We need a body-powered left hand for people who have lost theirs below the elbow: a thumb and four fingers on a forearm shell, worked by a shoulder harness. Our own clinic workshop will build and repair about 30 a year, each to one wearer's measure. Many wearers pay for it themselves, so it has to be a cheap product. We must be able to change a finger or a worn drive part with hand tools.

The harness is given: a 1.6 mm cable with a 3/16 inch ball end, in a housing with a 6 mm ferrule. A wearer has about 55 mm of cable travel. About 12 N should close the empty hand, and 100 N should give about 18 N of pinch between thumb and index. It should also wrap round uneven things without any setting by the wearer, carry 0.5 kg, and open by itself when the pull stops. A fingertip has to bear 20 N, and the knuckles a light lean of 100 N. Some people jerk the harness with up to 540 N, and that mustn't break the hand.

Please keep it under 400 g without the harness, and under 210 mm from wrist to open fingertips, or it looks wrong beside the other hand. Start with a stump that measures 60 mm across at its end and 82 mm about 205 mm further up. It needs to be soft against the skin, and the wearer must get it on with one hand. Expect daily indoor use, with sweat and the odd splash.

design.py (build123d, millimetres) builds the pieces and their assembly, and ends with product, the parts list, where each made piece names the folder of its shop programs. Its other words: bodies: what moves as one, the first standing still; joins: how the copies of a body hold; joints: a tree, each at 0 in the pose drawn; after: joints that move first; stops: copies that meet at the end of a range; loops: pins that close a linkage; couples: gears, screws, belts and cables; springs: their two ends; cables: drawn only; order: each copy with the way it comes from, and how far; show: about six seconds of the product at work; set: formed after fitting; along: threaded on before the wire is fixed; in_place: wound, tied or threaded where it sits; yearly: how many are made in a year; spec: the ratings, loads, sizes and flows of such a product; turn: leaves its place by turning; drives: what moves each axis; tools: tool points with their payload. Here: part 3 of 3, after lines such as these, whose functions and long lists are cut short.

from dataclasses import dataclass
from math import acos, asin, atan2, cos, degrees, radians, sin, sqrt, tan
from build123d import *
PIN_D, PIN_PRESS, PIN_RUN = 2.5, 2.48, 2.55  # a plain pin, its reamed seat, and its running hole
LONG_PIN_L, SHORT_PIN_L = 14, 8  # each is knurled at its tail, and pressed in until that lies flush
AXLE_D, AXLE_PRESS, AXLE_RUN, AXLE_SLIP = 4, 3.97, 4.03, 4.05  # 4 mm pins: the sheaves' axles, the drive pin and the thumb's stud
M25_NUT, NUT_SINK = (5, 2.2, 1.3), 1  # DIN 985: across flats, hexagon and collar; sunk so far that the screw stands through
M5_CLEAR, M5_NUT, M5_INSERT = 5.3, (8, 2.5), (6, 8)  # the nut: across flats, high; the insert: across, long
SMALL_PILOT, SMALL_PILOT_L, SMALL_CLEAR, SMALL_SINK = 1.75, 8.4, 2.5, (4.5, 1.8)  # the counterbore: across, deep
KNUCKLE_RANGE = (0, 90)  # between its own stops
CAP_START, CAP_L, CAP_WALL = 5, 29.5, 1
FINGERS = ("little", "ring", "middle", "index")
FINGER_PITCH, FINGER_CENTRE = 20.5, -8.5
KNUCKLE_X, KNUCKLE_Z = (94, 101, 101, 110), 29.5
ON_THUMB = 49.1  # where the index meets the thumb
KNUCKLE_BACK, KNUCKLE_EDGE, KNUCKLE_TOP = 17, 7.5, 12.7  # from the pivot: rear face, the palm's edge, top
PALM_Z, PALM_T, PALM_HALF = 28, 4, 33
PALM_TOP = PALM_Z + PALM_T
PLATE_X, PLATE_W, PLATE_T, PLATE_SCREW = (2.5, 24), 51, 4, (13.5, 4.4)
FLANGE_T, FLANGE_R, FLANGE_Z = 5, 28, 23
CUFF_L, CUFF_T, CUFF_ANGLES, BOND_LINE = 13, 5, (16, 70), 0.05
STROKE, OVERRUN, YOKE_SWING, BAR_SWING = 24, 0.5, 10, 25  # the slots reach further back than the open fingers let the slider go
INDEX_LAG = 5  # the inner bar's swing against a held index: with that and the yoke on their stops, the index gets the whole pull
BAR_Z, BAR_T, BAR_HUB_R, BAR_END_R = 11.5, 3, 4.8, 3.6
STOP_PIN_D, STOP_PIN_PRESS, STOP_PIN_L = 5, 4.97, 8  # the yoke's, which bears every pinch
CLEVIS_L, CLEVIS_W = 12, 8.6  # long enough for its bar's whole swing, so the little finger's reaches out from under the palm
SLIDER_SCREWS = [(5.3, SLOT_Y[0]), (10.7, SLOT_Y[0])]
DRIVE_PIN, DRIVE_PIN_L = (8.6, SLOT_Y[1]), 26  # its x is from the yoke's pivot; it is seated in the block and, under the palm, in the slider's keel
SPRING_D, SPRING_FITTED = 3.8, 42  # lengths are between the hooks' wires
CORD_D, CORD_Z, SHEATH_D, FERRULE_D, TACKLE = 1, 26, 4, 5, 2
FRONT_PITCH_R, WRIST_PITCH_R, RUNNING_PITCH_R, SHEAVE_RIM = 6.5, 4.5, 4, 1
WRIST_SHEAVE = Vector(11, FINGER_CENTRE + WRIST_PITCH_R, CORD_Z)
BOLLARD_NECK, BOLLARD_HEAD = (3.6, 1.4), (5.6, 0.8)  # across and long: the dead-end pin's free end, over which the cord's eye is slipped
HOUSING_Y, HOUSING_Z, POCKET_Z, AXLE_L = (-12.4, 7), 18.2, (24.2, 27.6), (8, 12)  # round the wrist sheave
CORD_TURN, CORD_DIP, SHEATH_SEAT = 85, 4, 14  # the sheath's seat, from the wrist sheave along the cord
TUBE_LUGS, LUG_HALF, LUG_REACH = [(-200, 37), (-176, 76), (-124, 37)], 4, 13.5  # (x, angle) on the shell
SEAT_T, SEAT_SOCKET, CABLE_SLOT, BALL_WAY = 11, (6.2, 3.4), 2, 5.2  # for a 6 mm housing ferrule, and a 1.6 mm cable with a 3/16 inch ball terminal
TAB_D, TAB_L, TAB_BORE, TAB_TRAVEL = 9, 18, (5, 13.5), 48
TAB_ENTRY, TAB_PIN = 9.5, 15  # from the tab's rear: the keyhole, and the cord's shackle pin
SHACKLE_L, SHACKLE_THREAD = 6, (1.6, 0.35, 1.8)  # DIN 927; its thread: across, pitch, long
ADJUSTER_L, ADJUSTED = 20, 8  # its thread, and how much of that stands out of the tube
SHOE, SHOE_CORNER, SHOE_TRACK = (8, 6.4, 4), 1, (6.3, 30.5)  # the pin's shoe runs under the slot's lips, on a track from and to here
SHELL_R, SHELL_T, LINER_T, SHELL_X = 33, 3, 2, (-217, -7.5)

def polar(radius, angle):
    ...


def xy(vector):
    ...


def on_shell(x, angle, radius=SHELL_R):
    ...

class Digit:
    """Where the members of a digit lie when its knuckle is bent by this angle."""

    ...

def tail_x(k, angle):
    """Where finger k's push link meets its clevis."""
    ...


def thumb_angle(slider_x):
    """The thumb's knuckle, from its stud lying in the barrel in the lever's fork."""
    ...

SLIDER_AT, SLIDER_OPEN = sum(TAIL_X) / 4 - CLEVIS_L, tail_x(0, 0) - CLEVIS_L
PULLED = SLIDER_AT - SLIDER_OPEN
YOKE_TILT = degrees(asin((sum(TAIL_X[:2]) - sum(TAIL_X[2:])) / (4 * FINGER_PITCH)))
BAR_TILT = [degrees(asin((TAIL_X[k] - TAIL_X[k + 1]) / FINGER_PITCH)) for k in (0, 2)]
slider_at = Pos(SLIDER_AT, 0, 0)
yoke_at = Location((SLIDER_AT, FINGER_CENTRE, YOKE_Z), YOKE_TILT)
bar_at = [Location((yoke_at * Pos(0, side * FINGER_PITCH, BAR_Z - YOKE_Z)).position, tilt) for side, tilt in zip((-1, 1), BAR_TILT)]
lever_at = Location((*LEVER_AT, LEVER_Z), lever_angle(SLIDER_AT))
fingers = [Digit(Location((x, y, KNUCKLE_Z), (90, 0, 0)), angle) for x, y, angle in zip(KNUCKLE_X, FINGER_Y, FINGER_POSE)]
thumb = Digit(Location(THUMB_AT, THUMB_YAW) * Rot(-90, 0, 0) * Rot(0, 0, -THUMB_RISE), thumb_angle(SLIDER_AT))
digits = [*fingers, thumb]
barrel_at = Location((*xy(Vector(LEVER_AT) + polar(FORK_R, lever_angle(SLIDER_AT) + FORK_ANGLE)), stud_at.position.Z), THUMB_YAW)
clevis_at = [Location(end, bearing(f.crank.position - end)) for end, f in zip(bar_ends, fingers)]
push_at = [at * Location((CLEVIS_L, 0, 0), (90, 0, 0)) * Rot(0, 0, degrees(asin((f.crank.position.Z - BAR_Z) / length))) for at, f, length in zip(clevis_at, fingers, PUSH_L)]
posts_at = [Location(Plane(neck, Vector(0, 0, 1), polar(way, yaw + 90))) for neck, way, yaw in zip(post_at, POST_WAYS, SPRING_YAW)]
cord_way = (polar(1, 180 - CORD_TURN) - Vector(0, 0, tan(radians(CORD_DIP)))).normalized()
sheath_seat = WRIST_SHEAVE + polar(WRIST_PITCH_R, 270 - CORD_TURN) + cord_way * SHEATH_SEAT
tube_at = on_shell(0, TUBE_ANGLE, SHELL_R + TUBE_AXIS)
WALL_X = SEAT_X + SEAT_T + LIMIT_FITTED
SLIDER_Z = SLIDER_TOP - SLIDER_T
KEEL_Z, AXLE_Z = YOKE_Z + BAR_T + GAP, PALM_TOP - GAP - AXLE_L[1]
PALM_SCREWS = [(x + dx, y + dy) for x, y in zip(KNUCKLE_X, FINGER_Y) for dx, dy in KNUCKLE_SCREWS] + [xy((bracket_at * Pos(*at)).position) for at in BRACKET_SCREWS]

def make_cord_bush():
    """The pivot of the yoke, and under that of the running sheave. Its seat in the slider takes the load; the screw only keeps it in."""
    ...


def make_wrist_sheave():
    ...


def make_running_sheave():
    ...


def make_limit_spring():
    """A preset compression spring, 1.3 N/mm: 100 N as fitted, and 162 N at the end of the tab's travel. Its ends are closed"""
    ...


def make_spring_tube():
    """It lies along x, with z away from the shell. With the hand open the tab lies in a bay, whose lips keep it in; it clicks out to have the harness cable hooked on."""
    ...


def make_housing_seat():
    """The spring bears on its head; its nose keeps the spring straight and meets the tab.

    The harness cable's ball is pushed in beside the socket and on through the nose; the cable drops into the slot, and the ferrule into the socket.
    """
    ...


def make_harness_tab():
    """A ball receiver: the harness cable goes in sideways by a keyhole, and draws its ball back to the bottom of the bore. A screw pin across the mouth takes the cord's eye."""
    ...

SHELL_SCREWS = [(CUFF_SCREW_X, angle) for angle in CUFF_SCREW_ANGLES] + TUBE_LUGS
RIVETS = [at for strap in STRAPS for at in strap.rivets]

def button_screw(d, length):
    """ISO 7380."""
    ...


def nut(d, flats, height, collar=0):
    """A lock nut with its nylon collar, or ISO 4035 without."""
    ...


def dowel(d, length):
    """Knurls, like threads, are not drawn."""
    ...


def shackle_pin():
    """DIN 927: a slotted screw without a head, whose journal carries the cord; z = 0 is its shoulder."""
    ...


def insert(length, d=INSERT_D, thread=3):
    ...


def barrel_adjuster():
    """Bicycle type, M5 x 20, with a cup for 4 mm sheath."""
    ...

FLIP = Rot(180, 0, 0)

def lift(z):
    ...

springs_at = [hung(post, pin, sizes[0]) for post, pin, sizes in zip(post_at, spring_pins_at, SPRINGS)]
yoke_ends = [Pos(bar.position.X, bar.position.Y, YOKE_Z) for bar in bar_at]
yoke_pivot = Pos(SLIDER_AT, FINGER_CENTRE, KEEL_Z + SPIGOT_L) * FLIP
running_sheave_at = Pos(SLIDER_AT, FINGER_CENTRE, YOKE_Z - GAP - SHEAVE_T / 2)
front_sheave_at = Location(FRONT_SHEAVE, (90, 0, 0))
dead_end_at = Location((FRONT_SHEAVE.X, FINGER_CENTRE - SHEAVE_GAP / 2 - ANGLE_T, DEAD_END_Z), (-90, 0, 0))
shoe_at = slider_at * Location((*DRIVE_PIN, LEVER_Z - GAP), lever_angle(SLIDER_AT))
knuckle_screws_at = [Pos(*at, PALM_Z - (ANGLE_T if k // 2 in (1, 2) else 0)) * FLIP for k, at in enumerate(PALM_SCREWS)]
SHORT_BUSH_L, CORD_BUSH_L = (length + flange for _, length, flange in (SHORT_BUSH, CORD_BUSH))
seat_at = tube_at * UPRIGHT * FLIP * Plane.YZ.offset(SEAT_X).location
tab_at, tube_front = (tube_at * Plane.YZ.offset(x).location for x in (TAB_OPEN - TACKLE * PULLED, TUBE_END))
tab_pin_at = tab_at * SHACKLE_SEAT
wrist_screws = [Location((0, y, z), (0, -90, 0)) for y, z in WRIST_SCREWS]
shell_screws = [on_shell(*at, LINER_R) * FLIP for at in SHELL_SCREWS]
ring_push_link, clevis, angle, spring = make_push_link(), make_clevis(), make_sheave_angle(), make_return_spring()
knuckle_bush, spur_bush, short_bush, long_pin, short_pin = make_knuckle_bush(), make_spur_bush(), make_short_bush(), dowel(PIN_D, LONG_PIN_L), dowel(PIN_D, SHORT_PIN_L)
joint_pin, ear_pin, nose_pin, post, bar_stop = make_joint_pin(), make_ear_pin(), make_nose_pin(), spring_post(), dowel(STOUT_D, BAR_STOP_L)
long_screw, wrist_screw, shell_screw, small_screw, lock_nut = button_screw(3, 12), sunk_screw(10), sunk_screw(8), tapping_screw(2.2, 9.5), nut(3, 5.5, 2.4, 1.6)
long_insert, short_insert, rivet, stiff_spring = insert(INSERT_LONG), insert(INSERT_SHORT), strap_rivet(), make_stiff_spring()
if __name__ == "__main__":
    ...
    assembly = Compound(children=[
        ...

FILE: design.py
        running_sheave_at * make_running_sheave(),  # Running sheave-1
        Pos(WRIST_SHEAVE) * make_wrist_sheave(),  # Wrist sheave-1
        Pos(*xy(WRIST_SHEAVE), AXLE_Z) * dowel(AXLE_D, AXLE_L[1]),  # Wrist axle-1
        *[at * spring for at in springs_at[:2]],  # Return spring
        *[at * stiff_spring for at in springs_at[2:]],  # Stiff spring
        *[at * post for at in posts_at],  # Spring post
        tube_at * make_spring_tube(),  # Spring tube-1
        seat_at * make_housing_seat(),  # Housing seat-1
        seat_at * lift(SEAT_T) * make_limit_spring(),  # Limit spring-1
        tab_at * make_harness_tab(),  # Harness tab-1
        tab_pin_at * shackle_pin(),  # Shackle pin-1
        tube_front * insert(M5_INSERT[1], M5_INSERT[0], 5),  # Adjuster insert-1
        tube_front * lift(ADJUSTED) * barrel_adjuster(),  # Barrel adjuster-1
        tube_front * nut(5, *M5_NUT),  # Adjuster nut-1
        *[end * FLIP * short_bush for end in yoke_ends],  # Short bush
        yoke_pivot * make_cord_bush(),  # Cord bush-1
        *[end * lift(BAR_T) * long_screw for end in yoke_ends],  # Bar screw
        *[end * FLIP * lift(SHORT_BUSH_L) * lock_nut for end in yoke_ends],  # Lock nut
        yoke_pivot * lift(CORD_BUSH_L) * button_screw(3, 16),  # Yoke screw-1
        *[at * lift(FLANGE_T) * wrist_screw for at in wrist_screws],  # Wrist screw
        *[at * shell_screw for at in shell_screws],  # Shell screw
        *[at * long_screw for at in knuckle_screws_at],  # Knuckle screw
        *[slider_at * Pos(*at, SLIDER_Z + SMALL_SINK[1]) * FLIP * small_screw for at in SLIDER_SCREWS],  # Slider screw
        Pos(*PLATE_SCREW, PALM_TOP + PLATE_T - SMALL_SINK[1]) * small_screw,  # Plate screw-1
        *[at * long_insert for at in [*wrist_screws, *(Pos(*at, PALM_TOP) * FLIP for at in PALM_SCREWS)]],  # Long insert
        *[on_shell(*at, SHELL_R + CUFF_T - 0.1) * short_insert for at in SHELL_SCREWS],  # Short insert
    ])


# ---------------------------------------------------------------- product

BLUE, WHITE, CREAM, BLACK = "#0c38c8 plastic", "#f2f2f0 plastic", "#eadfce plastic", "#1c1c1e plastic"
ANODISED, BLUE_ANODISED = "#1c1c1e anodised aluminium", "#0c38c8 anodised aluminium"
DIGITS = (*FINGERS, "thumb")


def made(folder, material, finish):
    return {"folder": folder, "material": material, "finish": finish}


def stainless(standard):
    return {"bought": standard, "finish": "stainless steel"}


def knurled(d, length):
    """The knurl stands 0.06 proud all round, and bites into the first seat only after the plain end has passed it."""
    return {**stainless(f"hardened hinge pin {d} x {length}, knurled at one end"), "material": "stainless steel 420", "grams": round(0.006 * d**2 * length, 2)}


def named(piece, *numbers):
    return [f"{piece}-{n}" for n in numbers]


def run_of(piece, count):
    return named(piece, *range(1, count + 1))

class Kit:
    """The names of digit k's copies."""

    def __init__(self, k):
        self.name, n = DIGITS[k], k + 1
        self.base = f"Knuckle-{n}" if k < 4 else "Thumb bracket-1"
        self.plates = named("Proximal plate", 2 * n - 1, 2 * n) if k < 4 else run_of("Thumb plate", 2)
        self.cheeks = [f"Mirrored middle plate-{n}", f"Middle plate-{n}"] if k < 4 else ["Metal mirrored plate-1", "Metal middle plate-1"]
        self.core = ("Tip core-1", "Tip core-2", "White tip core-1", "White tip core-2", "Tip core-3")[k]
        self.thimble, self.main_link, self.tip_link = f"Thimble-{n}", f"Main link-{n}" if k < 4 else "Thumb link-1", f"Tip link-{n}" if k < 4 else "Metal tip link-1"
        self.bush, self.screw, self.nut = f"Knuckle bush-{n}" if k < 4 else "Thumb bush-1", f"Pivot screw-{n}", f"Pivot nut-{n}"
        self.spur_bush, self.spur_screw, self.spur_nut = f"Spur bush-{n}", f"Spur screw-{n}", f"Pivot nut-{5 + n}"
        self.anchor_pin, self.nose_pin, self.cheek_pins = f"Long pin-{n}", f"Nose pin-{n}", [f"Ear pin-{n}", *named("Joint pin", 2 * n - 1, 2 * n)]
        self.spring, self.spring_pin, self.post = f"Return spring-{n}" if k < 2 else f"Stiff spring-{n - 2}", f"Short pin-{n}", f"Spring post-{n}"
        self.crank = [f"Spur bush-{5 + n}", f"Crank screw-{n}", f"Pivot nut-{10 + n}"] if k < 4 else ["Thumb crank-1", "Tie pin-1", "Thumb stud-1"]
        self.base_screws, self.inserts = named("Knuckle screw", 2 * n - 1, 2 * n), named("Long insert", 2 * n + 4, 2 * n + 5)
        if k < 4:
            self.push_link = ("Short push link-1", "Push link-1", "Push link-2", "Long push link-1")[k]
            self.clevis, self.swivel_pin, self.clevis_pin = f"Clevis-{n}", f"Short pin-{5 + n}", f"Short pin-{9 + n}"


kits = [Kit(k) for k in range(5)]
X, Y, Z = Vector(1, 0, 0), Vector(0, 1, 0), Vector(0, 0, 1)
TUBE_WAY = Plane(tube_at).x_dir


def hinge(name, on, moves, at, axis, **more):
    return {"name": name, "type": "hinge", "on": on, "moves": moves, "at": at.position, "axis": axis, **more}


def put(copies, way, travel, **more):
    return {"put": [copies] if isinstance(copies, str) else copies, "from": way, "travel": travel, **more}


def out_of(place):
    return Plane(place).z_dir


def along(place, angle=0):
    return Plane(place * Rot(0, 0, angle)).x_dir


def digit_bodies(kit):
    n = kit.name
    return {
        f"{n} proximal": [*kit.plates, kit.nose_pin, kit.spring_pin, *kit.crank],
        f"{n} phalanx": [*kit.cheeks, *kit.cheek_pins],
        f"{n} tip": [kit.core, kit.thimble, kit.spur_bush, kit.spur_screw, kit.spur_nut],
        f"{n} main link": [kit.main_link],
        f"{n} tip link": [kit.tip_link],
    }


def digit_joints(kit, digit):
    n = kit.name
    ends = [thumb_angle(SLIDER_OPEN + s) for s in (0, STROKE)] if digit is thumb else KNUCKLE_RANGE
    ranges = [[Digit(digit.base, end).bends[j] - digit.bends[j] for end in ends] for j in range(3)]
    return [
        hinge(f"{n} knuckle", "frame", f"{n} proximal", digit.base, digit.axis, range=ranges[0]),
        hinge(f"{n} middle joint", f"{n} proximal", f"{n} phalanx", digit.middle, digit.axis, range=ranges[1]),
        hinge(f"{n} end joint", f"{n} phalanx", f"{n} tip", digit.tip, digit.axis, range=ranges[2]),
        hinge(f"{n} main link", "frame", f"{n} main link", digit.main_link, digit.axis),
        hinge(f"{n} tip link", f"{n} proximal", f"{n} tip link", digit.tip_link, digit.axis),
    ]


def digit_steps(kit, digit):
    """Built up from one side, layer by layer, each plate as far as the pins' shoulders; then the knuckle slides over its root. The thumb's bush goes in after that, through its bracket."""
    up, head = digit.axis, digit.axis * (-1 if digit is thumb else 1)
    tip = [{"put": [kit.tip_link]}, put(kit.spur_bush, up, 10), put(kit.core, along(digit.tip, -60), 25), put(kit.spur_screw, up, 20), put(kit.spur_nut, -up, 10)]
    crank = [{"group": "crank", "steps": [{"put": [kit.crank[0]]}, put(kit.crank[1], -up, 15)]}] if digit is thumb else []
    return [
        {"group": f"{kit.name} tip", "steps": tip},
        {"group": f"{kit.name} base", "steps": [{"put": [kit.base]}, put(kit.inserts, -Z, 15)]},
        *crank,
        {"put": [kit.cheeks[1]]},
        put(kit.cheek_pins, up, 10),
        put(kit.plates[1], up, 15),
        put([kit.nose_pin] if crank else [kit.nose_pin, kit.bush], up, 15),
        put(kit.main_link, up, 15),
        put(f"@{kit.name} tip", up, 20),
        *[put("@crank", up, 25) for _ in crank],
        put(kit.plates[0], up, 15),
        put([kit.cheeks[0], kit.spring_pin], up, 15),
        put(f"@{kit.name} base", -Z if digit is thumb else -X, 30),
        *[put(kit.bush, head, 15) for _ in crank],
        put(kit.anchor_pin, up, 25),
        put(kit.screw, head, 25),
        put(kit.nut, -head, 10),
        *[put(kit.crank[2], head, 15) for _ in crank],
        put(kit.thimble, along(digit.tip), 35),
    ]


def finger_steps(kit, link_at):
    """The push link follows its finger, since it covers the knuckle's screws; with its crank screw out it swings down from them."""
    bush, screw, nut = kit.crank
    link = {"group": f"{kit.name} link", "steps": [{"put": [kit.push_link]}, put(kit.clevis, -X, 15), put([kit.clevis_pin, bush], -out_of(link_at), 15)]}
    block = [put("@front sheave", -Z, 25)] if kit.name == "middle" else []
    screws = {"put": kit.base_screws, "path": [[0, 0, -12.3], [2, 0, 0], [0, 0, -10]]} if kit.name == "ring" else put(kit.base_screws, -Z, 20)  # past the dead-end pin's head
    return [link, put(f"@{kit.name}", X, 60), *block, screws, put(kit.spring, -Z, 25), put(f"@{kit.name} link", -Z, 25), put(nut, -Z, 20), put(screw, -Y, 16)]


def radial(copies, places, way, travel):
    return [put(copy, out_of(on_shell(*at)) * way, travel) for copy, at in zip(copies, places)]


def round_sheave(body, place, radius, *angles):
    """Points of the cord on a sheave, which it runs round in the order of these angles."""
    way = 90 if angles[0] < angles[-1] else -90
    return [[body, (place * Pos(polar(radius, angle))).position, along(place, angle + way)] for angle in angles]


cup = (tube_front * lift(ADJUSTED + 2)).position
sheath = [
    ["frame", sheath_seat, cord_way],
    ["frame", sheath_seat + cord_way * 10, cord_way],
    ["frame", Vector(4.2, 30, 19), Vector(-0.05, 1, -0.85).normalized()],
    ["frame", Vector(-11, 41.5, 8.5), Vector(-1, 0, -0.05).normalized()],
    ["frame", cup + TUBE_WAY * 6, -TUBE_WAY],
    ["frame", cup, -TUBE_WAY],
]
cord = [
    ["frame", (dead_end_at * Pos(-(BOLLARD_NECK[0] + CORD_D) / 2, 0, -BOLLARD_NECK[1] / 2)).position, -X],
    *round_sheave("slider", running_sheave_at, RUNNING_PITCH_R, 270, 180, 90),
    *round_sheave("frame", front_sheave_at, FRONT_PITCH_R, -90, 0, 90),
    *round_sheave("frame", Pos(WRIST_SHEAVE), WRIST_PITCH_R, 270, 270 - CORD_TURN),
    *sheath,
    ["harness tab", (tab_at * lift(TAB_PIN + (PIN_D + CORD_D) / 2)).position, -TUBE_WAY],
]

BARS, BAR_COPIES, BAR_RANGES = ("outer bar", "inner bar"), ("Balance bar-1", "Pinch bar-1"), ((-BAR_SWING, BAR_SWING), (-BAR_SWING, INDEX_LAG))


def balanced(yoke, *bars):
    """The joints' values for these tilts of the yoke and the two bars against the palm."""
    return {"yoke": yoke - YOKE_TILT, **{name: tilt - drawn - yoke + YOKE_TILT for name, tilt, drawn in zip(BARS, bars, BAR_TILT)}}


# In a pinch the index lies on the thumb. The other three fingers have closed past it until yoke and inner bar are on their
# stops; ring and little finger then stand at 88 degrees, where they hold a 19 mm bar
LEVEL, PINCH = balanced(0, 0, 0), balanced(YOKE_SWING, 0, YOKE_SWING + INDEX_LAG)
TO_PINCH = tail_x(3, ON_THUMB) + FINGER_PITCH * (sin(radians(YOKE_SWING)) + sin(radians(YOKE_SWING + INDEX_LAG)) / 2) - CLEVIS_L - SLIDER_AT
LEFT_OVER = TAB_TRAVEL - TACKLE * (PULLED + TO_PINCH)  # then, between the tab and the seat's nose
FULL_PULL = 540  # N, the most that a wearer gives


def half_open(moving):
    return {"pull": -PULLED / 2, **{name: value for name, value in LEVEL.items() if name != moving}}


product = {
    "name": "Body-powered linkage hand with forearm shell",
    "yearly": 30,
    "pieces": {
        "Palm": made("palm", "PETG", BLUE),
        "Wrist plate": made("wrist_plate", "PETG", WHITE),
        "Wrist lug": made("wrist_lug", "PETG", BLUE),
        "Wrist flange": made("wrist_flange", "PETG", BLUE),
        "End cap": made("end_cap", "ABS", CREAM),
        "End pad": made("end_pad", "foam", "#1c1c1e foam"),
        "Shell": made("shell", "ABS", CREAM),
        "Liner": made("liner", "foam", "#1668c4 foam"),
        "Rear band": made("rear_band", "fabric", "#1c1c1e fabric"),
        "Rear tail": made("rear_tail", "fabric", "#1c1c1e fabric"),
        "Rear flap": made("rear_flap", "fabric", "#1c1c1e fabric"),
        "Front band": made("front_band", "fabric", "#1c1c1e fabric"),
        "Front tongue": made("front_tongue", "fabric", "#1c1c1e fabric"),
        "Knuckle": made("knuckle", "PETG", BLUE),
        "Thumb bracket": made("thumb_bracket", "PETG", BLUE),
        "Proximal plate": made("proximal_plate", "PETG", BLUE),
        "Thumb plate": made("thumb_plate", "aluminium 6061-T6", BLUE_ANODISED),
        "Middle plate": made("middle_plate", "PETG", BLUE),
        "Mirrored middle plate": made("mirrored_plate", "PETG", BLUE),
        "Metal middle plate": made("metal_plate", "aluminium 6061-T6", BLUE_ANODISED),
        "Metal mirrored plate": made("metal_mirrored_plate", "aluminium 6061-T6", BLUE_ANODISED),
        "Tip core": made("tip_core", "PETG", BLUE),
        "White tip core": made("tip_core", "PETG", WHITE),
        "Main link": made("main_link", "PETG", BLUE),
        "Thumb link": made("thumb_link", "aluminium 6061-T6", BLUE_ANODISED),
        "Tip link": made("tip_link", "PETG", BLUE),
        "Metal tip link": made("metal_tip_link", "aluminium 6061-T6", BLUE_ANODISED),
        "Short push link": made("short_push_link", "PETG", BLUE),
        "Push link": made("push_link", "PETG", BLUE),
        "Long push link": made("long_push_link", "PETG", BLUE),
        "Clevis": made("clevis", "PETG", BLACK),
        "Balance bar": made("balance_bar", "aluminium 6061-T6", ANODISED),
        "Pinch bar": made("pinch_bar", "aluminium 6061-T6", ANODISED),
        "Yoke": made("yoke", "aluminium 6061-T6", ANODISED),
        "Slider": made("slider", "aluminium 6061-T6", "aluminium"),
        "Slider block": made("slider_block", "PETG", WHITE),
        "Thumb lever": made("thumb_lever", "aluminium 6061-T6", BLUE_ANODISED),
        "Lever bush": made("lever_bush", "acetal (POM)", WHITE),
        "Thumb crank": made("thumb_crank", "aluminium 7075-T6", BLUE_ANODISED),
        "Drive shoe": made("drive_shoe", "acetal (POM)", WHITE),
        "Barrel": made("barrel", "acetal (POM)", BLACK),
        "Lever post": made("lever_post", "aluminium 7075-T6", "aluminium"),
        "Joint pin": made("joint_pin", "stainless steel 303", "stainless steel"),
        "Ear pin": made("ear_pin", "stainless steel 303", "stainless steel"),
        "Nose pin": made("nose_pin", "stainless steel 303", "stainless steel"),
        "Dead-end pin": made("dead_end_pin", "stainless steel 303", "stainless steel"),
        "Knuckle bush": made("knuckle_bush", "brass C360", "brass"),
        "Thumb bush": made("thumb_bush", "alloy steel 42CrMo4", "nickel"),
        "Spur bush": made("spur_bush", "brass C360", "brass"),
        "Short bush": made("short_bush", "brass C360", "brass"),
        "Cord bush": made("cord_bush", "stainless steel 303", "stainless steel"),
        "Front sheave": made("front_sheave", "acetal (POM)", BLACK),
        "Wrist sheave": made("wrist_sheave", "acetal (POM)", BLACK),
        "Running sheave": made("running_sheave", "brass C360", "brass"),
        "Sheave angle": made("sheave_angle", "aluminium 6063-T6", ANODISED),
        "Return spring": made("return_spring", "stainless steel 304", "blackened steel"),
        "Stiff spring": made("stiff_spring", "stainless steel 304", "blackened steel"),
        "Limit spring": made("limit_spring", "spring steel", "zinc steel"),
        "Spring tube": made("spring_tube", "PETG", WHITE),
        "Housing seat": made("housing_seat", "PETG", WHITE),
        "Harness tab": made("harness_tab", "aluminium 6061-T6", "aluminium"),
        "Thimble": {"bought": "ribbed rubber thimble, size 00", "material": "rubber", "finish": "#e2485a rubber", "grams": 1.7},
        "Strap rivet": {"bought": "flat-head tubular rivet 3 x 6", "material": "aluminium", "finish": "black paint", "grams": 0.2, "set": True},
        "Barrel adjuster": {"bought": "bicycle barrel adjuster M5 x 20", "material": "aluminium", "finish": "aluminium", "grams": 1.7, "threads": [{"male": True, "d": 5, "pitch": 0.8, "from": [0, 0, 0], "to": [0, 0, -ADJUSTER_L]}]},
        "Warning label": {"bought": "printed polyester label 18 x 17, self-adhesive", "material": "PETG", "finish": "#f2c21c plastic", "grams": 0.1},
        "Adjuster nut": stainless("ISO4035 M5"),
        "Pivot screw": stainless("ISO7380 M2.5x18"),
        "Spur screw": stainless("ISO7380 M2.5x12"),
        "Crank screw": stainless("ISO7380 M2.5x14"),
        "Pivot nut": {**stainless("nylon-insert lock nut M2.5, DIN 985"), "material": "stainless steel 304", "grams": 0.35, "threads": [{"male": False, "d": 2.5, "pitch": 0.45, "from": [0, 0, 0], "to": [0, 0, sum(M25_NUT[1:])]}]},
        "Long pin": knurled(PIN_D, LONG_PIN_L),
        "Short pin": knurled(PIN_D, SHORT_PIN_L),
        "Drive pin": knurled(AXLE_D, DRIVE_PIN_L),
        "Stop pin": knurled(STOP_PIN_D, STOP_PIN_L),
        "Spring post": {**stainless("grooved pin with neck, DIN 1469, 2.5 x 16"), "material": "stainless steel 303", "grams": 0.6},
        "Shackle pin": {**stainless("slotted shoulder screw, DIN 927, M1.6 x 6, with locking patch"), "material": "stainless steel 303", "grams": 0.25, "threads": [{"male": True, "d": SHACKLE_THREAD[0], "pitch": SHACKLE_THREAD[1], "from": [0, 0, 0], "to": [0, 0, -SHACKLE_THREAD[2]]}]},
        "Bar stop": stainless("ISO2338 3x6"),
        "Keeper pin": stainless("ISO2338 3x6"),
        "Tie pin": stainless("ISO2338 3x8"),
        "Thumb stud": {**stainless("hardened dowel pin, ISO 8734, 4 m6 x 12, C1"), "material": "stainless steel 420", "grams": 1.15},
        "Front axle": stainless("ISO2338 4x8"),
        "Wrist axle": stainless("ISO2338 4x12"),
        "Bar screw": stainless("ISO7380 M3x12"),
        "Lever screw": stainless("ISO7380 M3x6 with nylon locking patch"),
        "Lever washer": stainless("ISO7089 M3"),
        "Yoke screw": stainless("ISO7380 M3x16 with nylon locking patch"),
        "Lock nut": stainless("ISO10511 M3"),
        "Wrist screw": stainless("ISO10642 M3x10 with nylon locking patch"),
        "Shell screw": stainless("ISO10642 M3x8 with nylon locking patch"),
        "Knuckle screw": stainless("ISO7380 M3x12 with nylon locking patch"),
        "Slider screw": stainless("TAPPING 2.2x9.5"),
        "Plate screw": stainless("TAPPING 2.2x9.5"),
        "Long insert": {"bought": "INSERT M3x6"},
        "Short insert": {"bought": "INSERT M3x4"},
        "Adjuster insert": {"bought": "INSERT M5x8"},
    },
    "bodies": {
        "frame": ["Palm-1"],
        "harness tab": ["Harness tab-1", "Shackle pin-1"],
        "housing seat": ["Housing seat-1"],
        "slider": ["Slider-1", "Slider block-1", "Drive pin-1", "Stop pin-1", "Cord bush-1", "Yoke screw-1", *run_of("Slider screw", 2)],
        "yoke": ["Yoke-1", "Keeper pin-1", *[copy for piece in ("Bar stop", "Short bush", "Bar screw", "Lock nut") for copy in run_of(piece, 2)]],
        "outer bar": ["Balance bar-1"],
        "inner bar": ["Pinch bar-1"],
        "shoe": ["Drive shoe-1"],
        "lever": ["Thumb lever-1", "Lever bush-1"],
        "barrel": ["Barrel-1"],
        "running sheave": ["Running sheave-1"],
        "front sheave": ["Front sheave-1"],
        "wrist sheave": ["Wrist sheave-1"],
        **{f"{kit.name} clevis": [kit.clevis, kit.clevis_pin, kit.swivel_pin] for kit in kits[:4]},
        **{f"{kit.name} push link": [kit.push_link] for kit in kits[:4]},
        **{name: copies for kit in kits for name, copies in digit_bodies(kit).items()},
    },
    "joins": [
        *[[pin, plate, "press"] for kit in kits for pin in (kit.nose_pin, kit.spring_pin) for plate in kit.plates],
        *[[pin, cheek, "press"] for kit in kits for pin in kit.cheek_pins for cheek in kit.cheeks],
        *[[kit.anchor_pin, kit.base, "press"] for kit in kits],
        *[[kit.thimble, kit.core, "press"] for kit in kits],  # stretched on by hand, over two barbs
        *[[pin, kit.clevis, "press"] for kit in kits[:4] for pin in (kit.clevis_pin, kit.swivel_pin)],
        *[["Tie pin-1", seat, "press"] for seat in ("Thumb crank-1", *kits[4].plates)],
        ["Thumb stud-1", "Thumb crank-1", "press"],
        *[["Drive pin-1", seat, "press"] for seat in ("Slider block-1", "Slider-1")],
        ["Stop pin-1", "Slider-1", "press"],
        ["Lever bush-1", "Thumb lever-1", "press"],
        *[[pin, "Palm-1", "press"] for pin in ("Lever post-1", *run_of("Spring post", 5))],
        *[[pin, "Yoke-1", "press"] for pin in ("Keeper pin-1", *run_of("Bar stop", 2))],
        *[[pin, angle, "press"] for pin in ("Front axle-1", "Dead-end pin-1") for angle in run_of("Sheave angle", 2)],
        *[[pin, "Spring tube-1", "press"] for pin in named("Long pin", 6, 7)],
        # The knurled inserts are melted in with a hot tip
        ["Adjuster insert-1", "Spring tube-1", "press"],
        *[[a, b, "press"] for a, b in zip(run_of("Long insert", 5), ["Palm-1"] * 4 + ["Wrist lug-1"])],
        *[[insert_, kit.base, "press"] for kit in kits for insert_ in kit.inserts],
        *[[a, b, "press"] for a, b in zip(run_of("Short insert", 5), ["Wrist flange-1"] * 2 + ["Spring tube-1"] * 3)],
        *[[rivet, "Shell-1", "stake"] for rivet in run_of("Strap rivet", len(RIVETS))],
        ["End cap-1", "Wrist flange-1", "glue"],
        ["Wrist flange-1", "Shell-1", "glue"],  # methacrylate, in the groove and under the cuffs; two screws hold the cuffs while it sets, and keep them from peeling
        ["Liner-1", "Shell-1", "glue"],  # contact glue, which peels when liner and pad are renewed
        ["End pad-1", "End cap-1", "glue"],
        ["Warning label-1", "Wrist plate-1", "glue"],
        ["Rear tail-1", "Rear band-1", "sew"],
    ],
    "joints": [
        {"name": "pull", "type": "slide", "on": "frame", "moves": "slider", "at": [SLIDER_AT, FINGER_CENTRE, PALM_Z], "axis": X, "range": [-PULLED, TO_PINCH], "after": PINCH},
        {"name": "harness", "type": "slide", "on": "frame", "moves": "harness tab", "at": tab_at.position, "axis": -TUBE_WAY, "range": [-TACKLE * PULLED, TAB_TRAVEL - TACKLE * PULLED]},
        {"name": "limiter", "type": "slide", "on": "frame", "moves": "housing seat", "at": seat_at.position, "axis": TUBE_WAY, "range": [0, TAB_TRAVEL], "after": {"pull": -PULLED, **LEVEL}},
        hinge("yoke", "slider", "yoke", yoke_at, Z, range=[LEVEL["yoke"] - YOKE_SWING, LEVEL["yoke"] + YOKE_SWING], after=half_open("yoke")),
        *[hinge(bar, "yoke", bar, at, Z, range=[LEVEL[bar] + end for end in ends], after=half_open(bar)) for bar, at, ends in zip(BARS, bar_at, BAR_RANGES)],
        hinge("shoe", "slider", "shoe", shoe_at, Z),
        hinge("lever", "frame", "lever", lever_at, Z),
        {"name": "barrel", "type": "turn-slide", "on": "lever", "moves": "barrel", "at": barrel_at.position, "axis": Z, "range": {"slide": [-1.1, 1.1], "turn": [-10, 45]}},
        hinge("running sheave", "slider", "running sheave", running_sheave_at, Z),
        hinge("front sheave", "frame", "front sheave", front_sheave_at, -Y),
        hinge("wrist sheave", "frame", "wrist sheave", Pos(WRIST_SHEAVE), -Z),
        *[joint for kit, digit in zip(kits, digits) for joint in digit_joints(kit, digit)],
        *[hinge(f"{n} clevis", BARS[k // 2], f"{n} clevis", clevis_at[k], Z) for k, n in enumerate(FINGERS)],
        *[hinge(f"{n} push link", f"{n} clevis", f"{n} push link", push_at[k], -out_of(push_at[k])) for k, n in enumerate(FINGERS)],
    ],
    "stops": [
        {"joint": "pull", "at": -PULLED, "between": ["Thumb crank-1", "Thumb link-1"]},
        {"joint": "pull", "at": TO_PINCH, "between": ["Thimble-4", "Thimble-5"]},
        {"joint": "limiter", "at": 0, "between": ["Housing seat-1", "Long pin-6"]},
        {"joint": "limiter", "at": TAB_TRAVEL, "between": ["Housing seat-1", "Harness tab-1"]},
        *[{"joint": "yoke", "at": LEVEL["yoke"] + side * YOKE_SWING, "between": ["Yoke-1", "Stop pin-1"]} for side in (-1, 1)],
        *[{"joint": BARS[k], "at": LEVEL[BARS[k]] + end, "between": [BAR_COPIES[k], f"Bar stop-{k + 1}"]} for k in range(2) for end in BAR_RANGES[k]],
    ],
    "loops": [
        *[{"between": [f"{n} main link", f"{n} phalanx"], "at": d.ear.position, "axis": d.axis} for n, d in zip(DIGITS, digits)],
        *[{"between": [f"{n} tip link", f"{n} tip"], "at": d.spur.position, "axis": d.axis} for n, d in zip(DIGITS, digits)],
        *[{"between": [f"{n} push link", f"{n} proximal"], "at": f.crank.position, "axis": f.axis} for n, f in zip(FINGERS, fingers)],
        # The shoe lies in the lever's track at both its ends
        *[{"type": "slot", "between": ["lever", "shoe"], "at": (shoe_at * Pos(end, 0, SHOE[2] / 2)).position, "axis": Z, "along": along(lever_at)} for end in (-3, 3)],
        # The stud lies in the barrel's hole at both its ends
        *[{"type": "slot", "between": ["barrel", "thumb proximal"], "at": barrel_at.position + thumb.axis * end, "axis": Z, "along": thumb.axis} for end in (-1.5, 1.5)],
    ],
    "drives": [],  # the wearer's shoulder moves it, through the cord; the harness, with its cable and housing, is the wearer's own
    "couples": [{"follows": "harness", "drive": "pull", "ratio": TACKLE, "cable": True}],
    "springs": [
        *[{"copy": kit.spring, "from": ["frame", at.position], "to": [f"{kit.name} proximal", (at * lift(SPRING_FITTED)).position]} for kit, at in zip(kits, springs_at)],
        {"copy": "Limit spring-1", "from": ["housing seat", (seat_at * lift(SEAT_T)).position], "to": ["frame", (tube_at * Pos(WALL_X, 0, 0)).position]},
    ],
    # No electrics: one braided SK78 cord, which breaks at 1900 N, in a PTFE-lined sheath is the whole drive
    # The sheath ends in a 5 mm ferrule in the palm. The cord has a slim spliced eye at each end: one slips over the dead-end pin's
    # head from the back of the hand, the other is shackled in the tab. A new cord is drawn in by the old
    "cables": [{"d": CORD_D, "finish": "white fabric", "through": cord}, {"d": SHEATH_D, "finish": "black plastic", "through": sheath}],
    "order": [
        *[{"group": kit.name, "steps": digit_steps(kit, digit)} for kit, digit in zip(kits, digits)],
        {"group": "front sheave", "steps": [{"put": ["Sheave angle-1"]}, put("Dead-end pin-1", -Y, 10), put("Front axle-1", Y, 10), put("Front sheave-1", Y, 10), put("Sheave angle-2", Y, 10)]},
        {"group": "lever", "steps": [{"put": ["Thumb lever-1"]}, put("Lever bush-1", Z, 15)]},
        {"group": "lug", "steps": [{"put": ["Wrist lug-1"]}, put("Long insert-5", -X, 10)]},
        {"group": "flange", "steps": [{"put": ["Wrist flange-1"]}, *radial(run_of("Short insert", 2), SHELL_SCREWS, 1, 10), put("End cap-1", -X, 20)]},
        {"group": "tab", "steps": [{"put": ["Harness tab-1"]}, put("Shackle pin-1", out_of(tab_pin_at), 10)]},
        {"group": "limiter", "steps": [
            {"put": ["Spring tube-1"]},
            *radial(named("Short insert", 3, 4, 5), TUBE_LUGS, 1, 10),
            put("Adjuster insert-1", TUBE_WAY, 10),
            put("Limit spring-1", -TUBE_WAY, 135),
            put("@tab", -TUBE_WAY, 130),
            put("Housing seat-1", -TUBE_WAY, 90),
            put(named("Long pin", 6, 7), Z, 20),
            put("Adjuster nut-1", TUBE_WAY, 10),
            put("Barrel adjuster-1", TUBE_WAY, 25),
        ]},
        {"group": "bars", "steps": [
            {"put": ["Yoke-1"]},
            put(["Keeper pin-1", *run_of("Bar stop", 2)], -Z, 10),
            put(run_of("Bar screw", 2), Z, 15),
            put(list(BAR_COPIES), -Z, 15),
            put(run_of("Short bush", 2), -Z, 15),
            put(run_of("Lock nut", 2), -Z, 10),
        ]},
        {"group": "shell", "steps": [
            {"put": ["Shell-1"]},
            *[{"put": [strap], "in_place": "threaded"} for strap in ("Rear flap-1", "Rear band-1", "Front tongue-1", "Front band-1")],
            put("Rear tail-1", -Y, 10),
            *radial(run_of("Strap rivet", 8), RIVETS, -1, 10),
            put("@limiter", out_of(tube_at), 20),
            *radial(named("Shell screw", 3, 4, 5), TUBE_LUGS, -1, 15),
        ]},
        {"put": ["Palm-1"]},
        put(run_of("Long insert", 4), -X, 10),
        put("Lever post-1", -Z, 30),
        put(named("Spring post", 1, 3), -Y, 18),
        {"put": ["Wrist sheave-1"], "path": [[11.6, 0, 0], [0, 0, -20]]},
        put("Wrist axle-1", Z, 15),
        put("Wrist plate-1", Z, 15),
        put("Plate screw-1", Z, 15),
        put("Warning label-1", Z, 15),
        {"put": ["Slider-1"], "path": [[12, 0, 0], [0, 0, -20]]},
        put("Slider block-1", Z, 15),
        put(run_of("Slider screw", 2), -Z, 15),
        put("Drive pin-1", -Z, 25),
        put("Spring post-2", -Y, 20),
        put("Drive shoe-1", Z, 10),
        put("@lever", Z, 15),
        put(["Lever washer-1", "Barrel-1"], Z, 10),
        put("Lever screw-1", Z, 15),
        put("@thumb", thumb.axis, 30),
        put(kits[4].base_screws, -Z, 20),
        put("Spring post-4", -Y, 18),
        put("Spring post-5", thumb.axis, 18),
        put(kits[4].spring, -Z, 45),
        *[step for k in (3, 2, 1, 0) for step in finger_steps(kits[k], push_at[k])],
        {"put": ["@bars"], "path": [[-11, 0, 0], [0, 0, -25]]},
        put([kit.swivel_pin for kit in kits[:4]], -Z, 15),
        put(["Stop pin-1", "Running sheave-1"], -Z, 15),
        put("Cord bush-1", -Z, 15),
        put("Yoke screw-1", -Z, 20),
        put("@lug", Z, 20),
        put("@flange", -X, 20),
        put(run_of("Wrist screw", 5), -X, 15),
        put("@shell", -X, 20),
        *radial(run_of("Shell screw", 2), SHELL_SCREWS, -1, 10),
        put("Liner-1", -X, 230),
        put("End pad-1", -X, 10),
    ],
    "tools": [{"on": "Palm-1", "at": [90, FINGER_CENTRE, 65], "payload_kg": 0.5}],
    "show": [
        {"move": {"pull": -PULLED, **LEVEL}, "seconds": 1.3},  # open
        {"move": {"pull": TO_PINCH, **PINCH}, "seconds": 1.6},  # pinch
        {"move": {"limiter": LEFT_OVER}, "seconds": 0.4},  # a harder pull only moves the seat
        {"move": {"limiter": 0}, "seconds": 0.3},
        {"move": {"pull": -PULLED, **LEVEL}, "seconds": 1.2},
        {"move": {"pull": 0, **balanced(YOKE_TILT, *BAR_TILT)}, "seconds": 1.2},  # the bars let each finger find its own place
    ],
    "spec": {
        "grams": 330,
        "work": [{"drive": "pull", "by": "arm", "out": "index knuckle", "travel": 47, "newtons": 1600}],  # the pinch of 17 to 18 N, at the coupled finger's 93 mm
        "loads": [
            {"joint": "harness", "newtons": FULL_PULL},
            {"on": "Palm-1", "newtons": 100, "way": -Z, "at": [KNUCKLE_X[1] - KNUCKLE_EDGE, FINGER_CENTRE, PALM_TOP]},  # a light lean on the knuckles
            *[{"on": kits[k].core, "newtons": 20, "way": -along(digits[k].tip, 90), "at": (digits[k].tip * Pos(CAP_L, 0, 0)).position} for k in (3, 4)],
        ],
    },
}
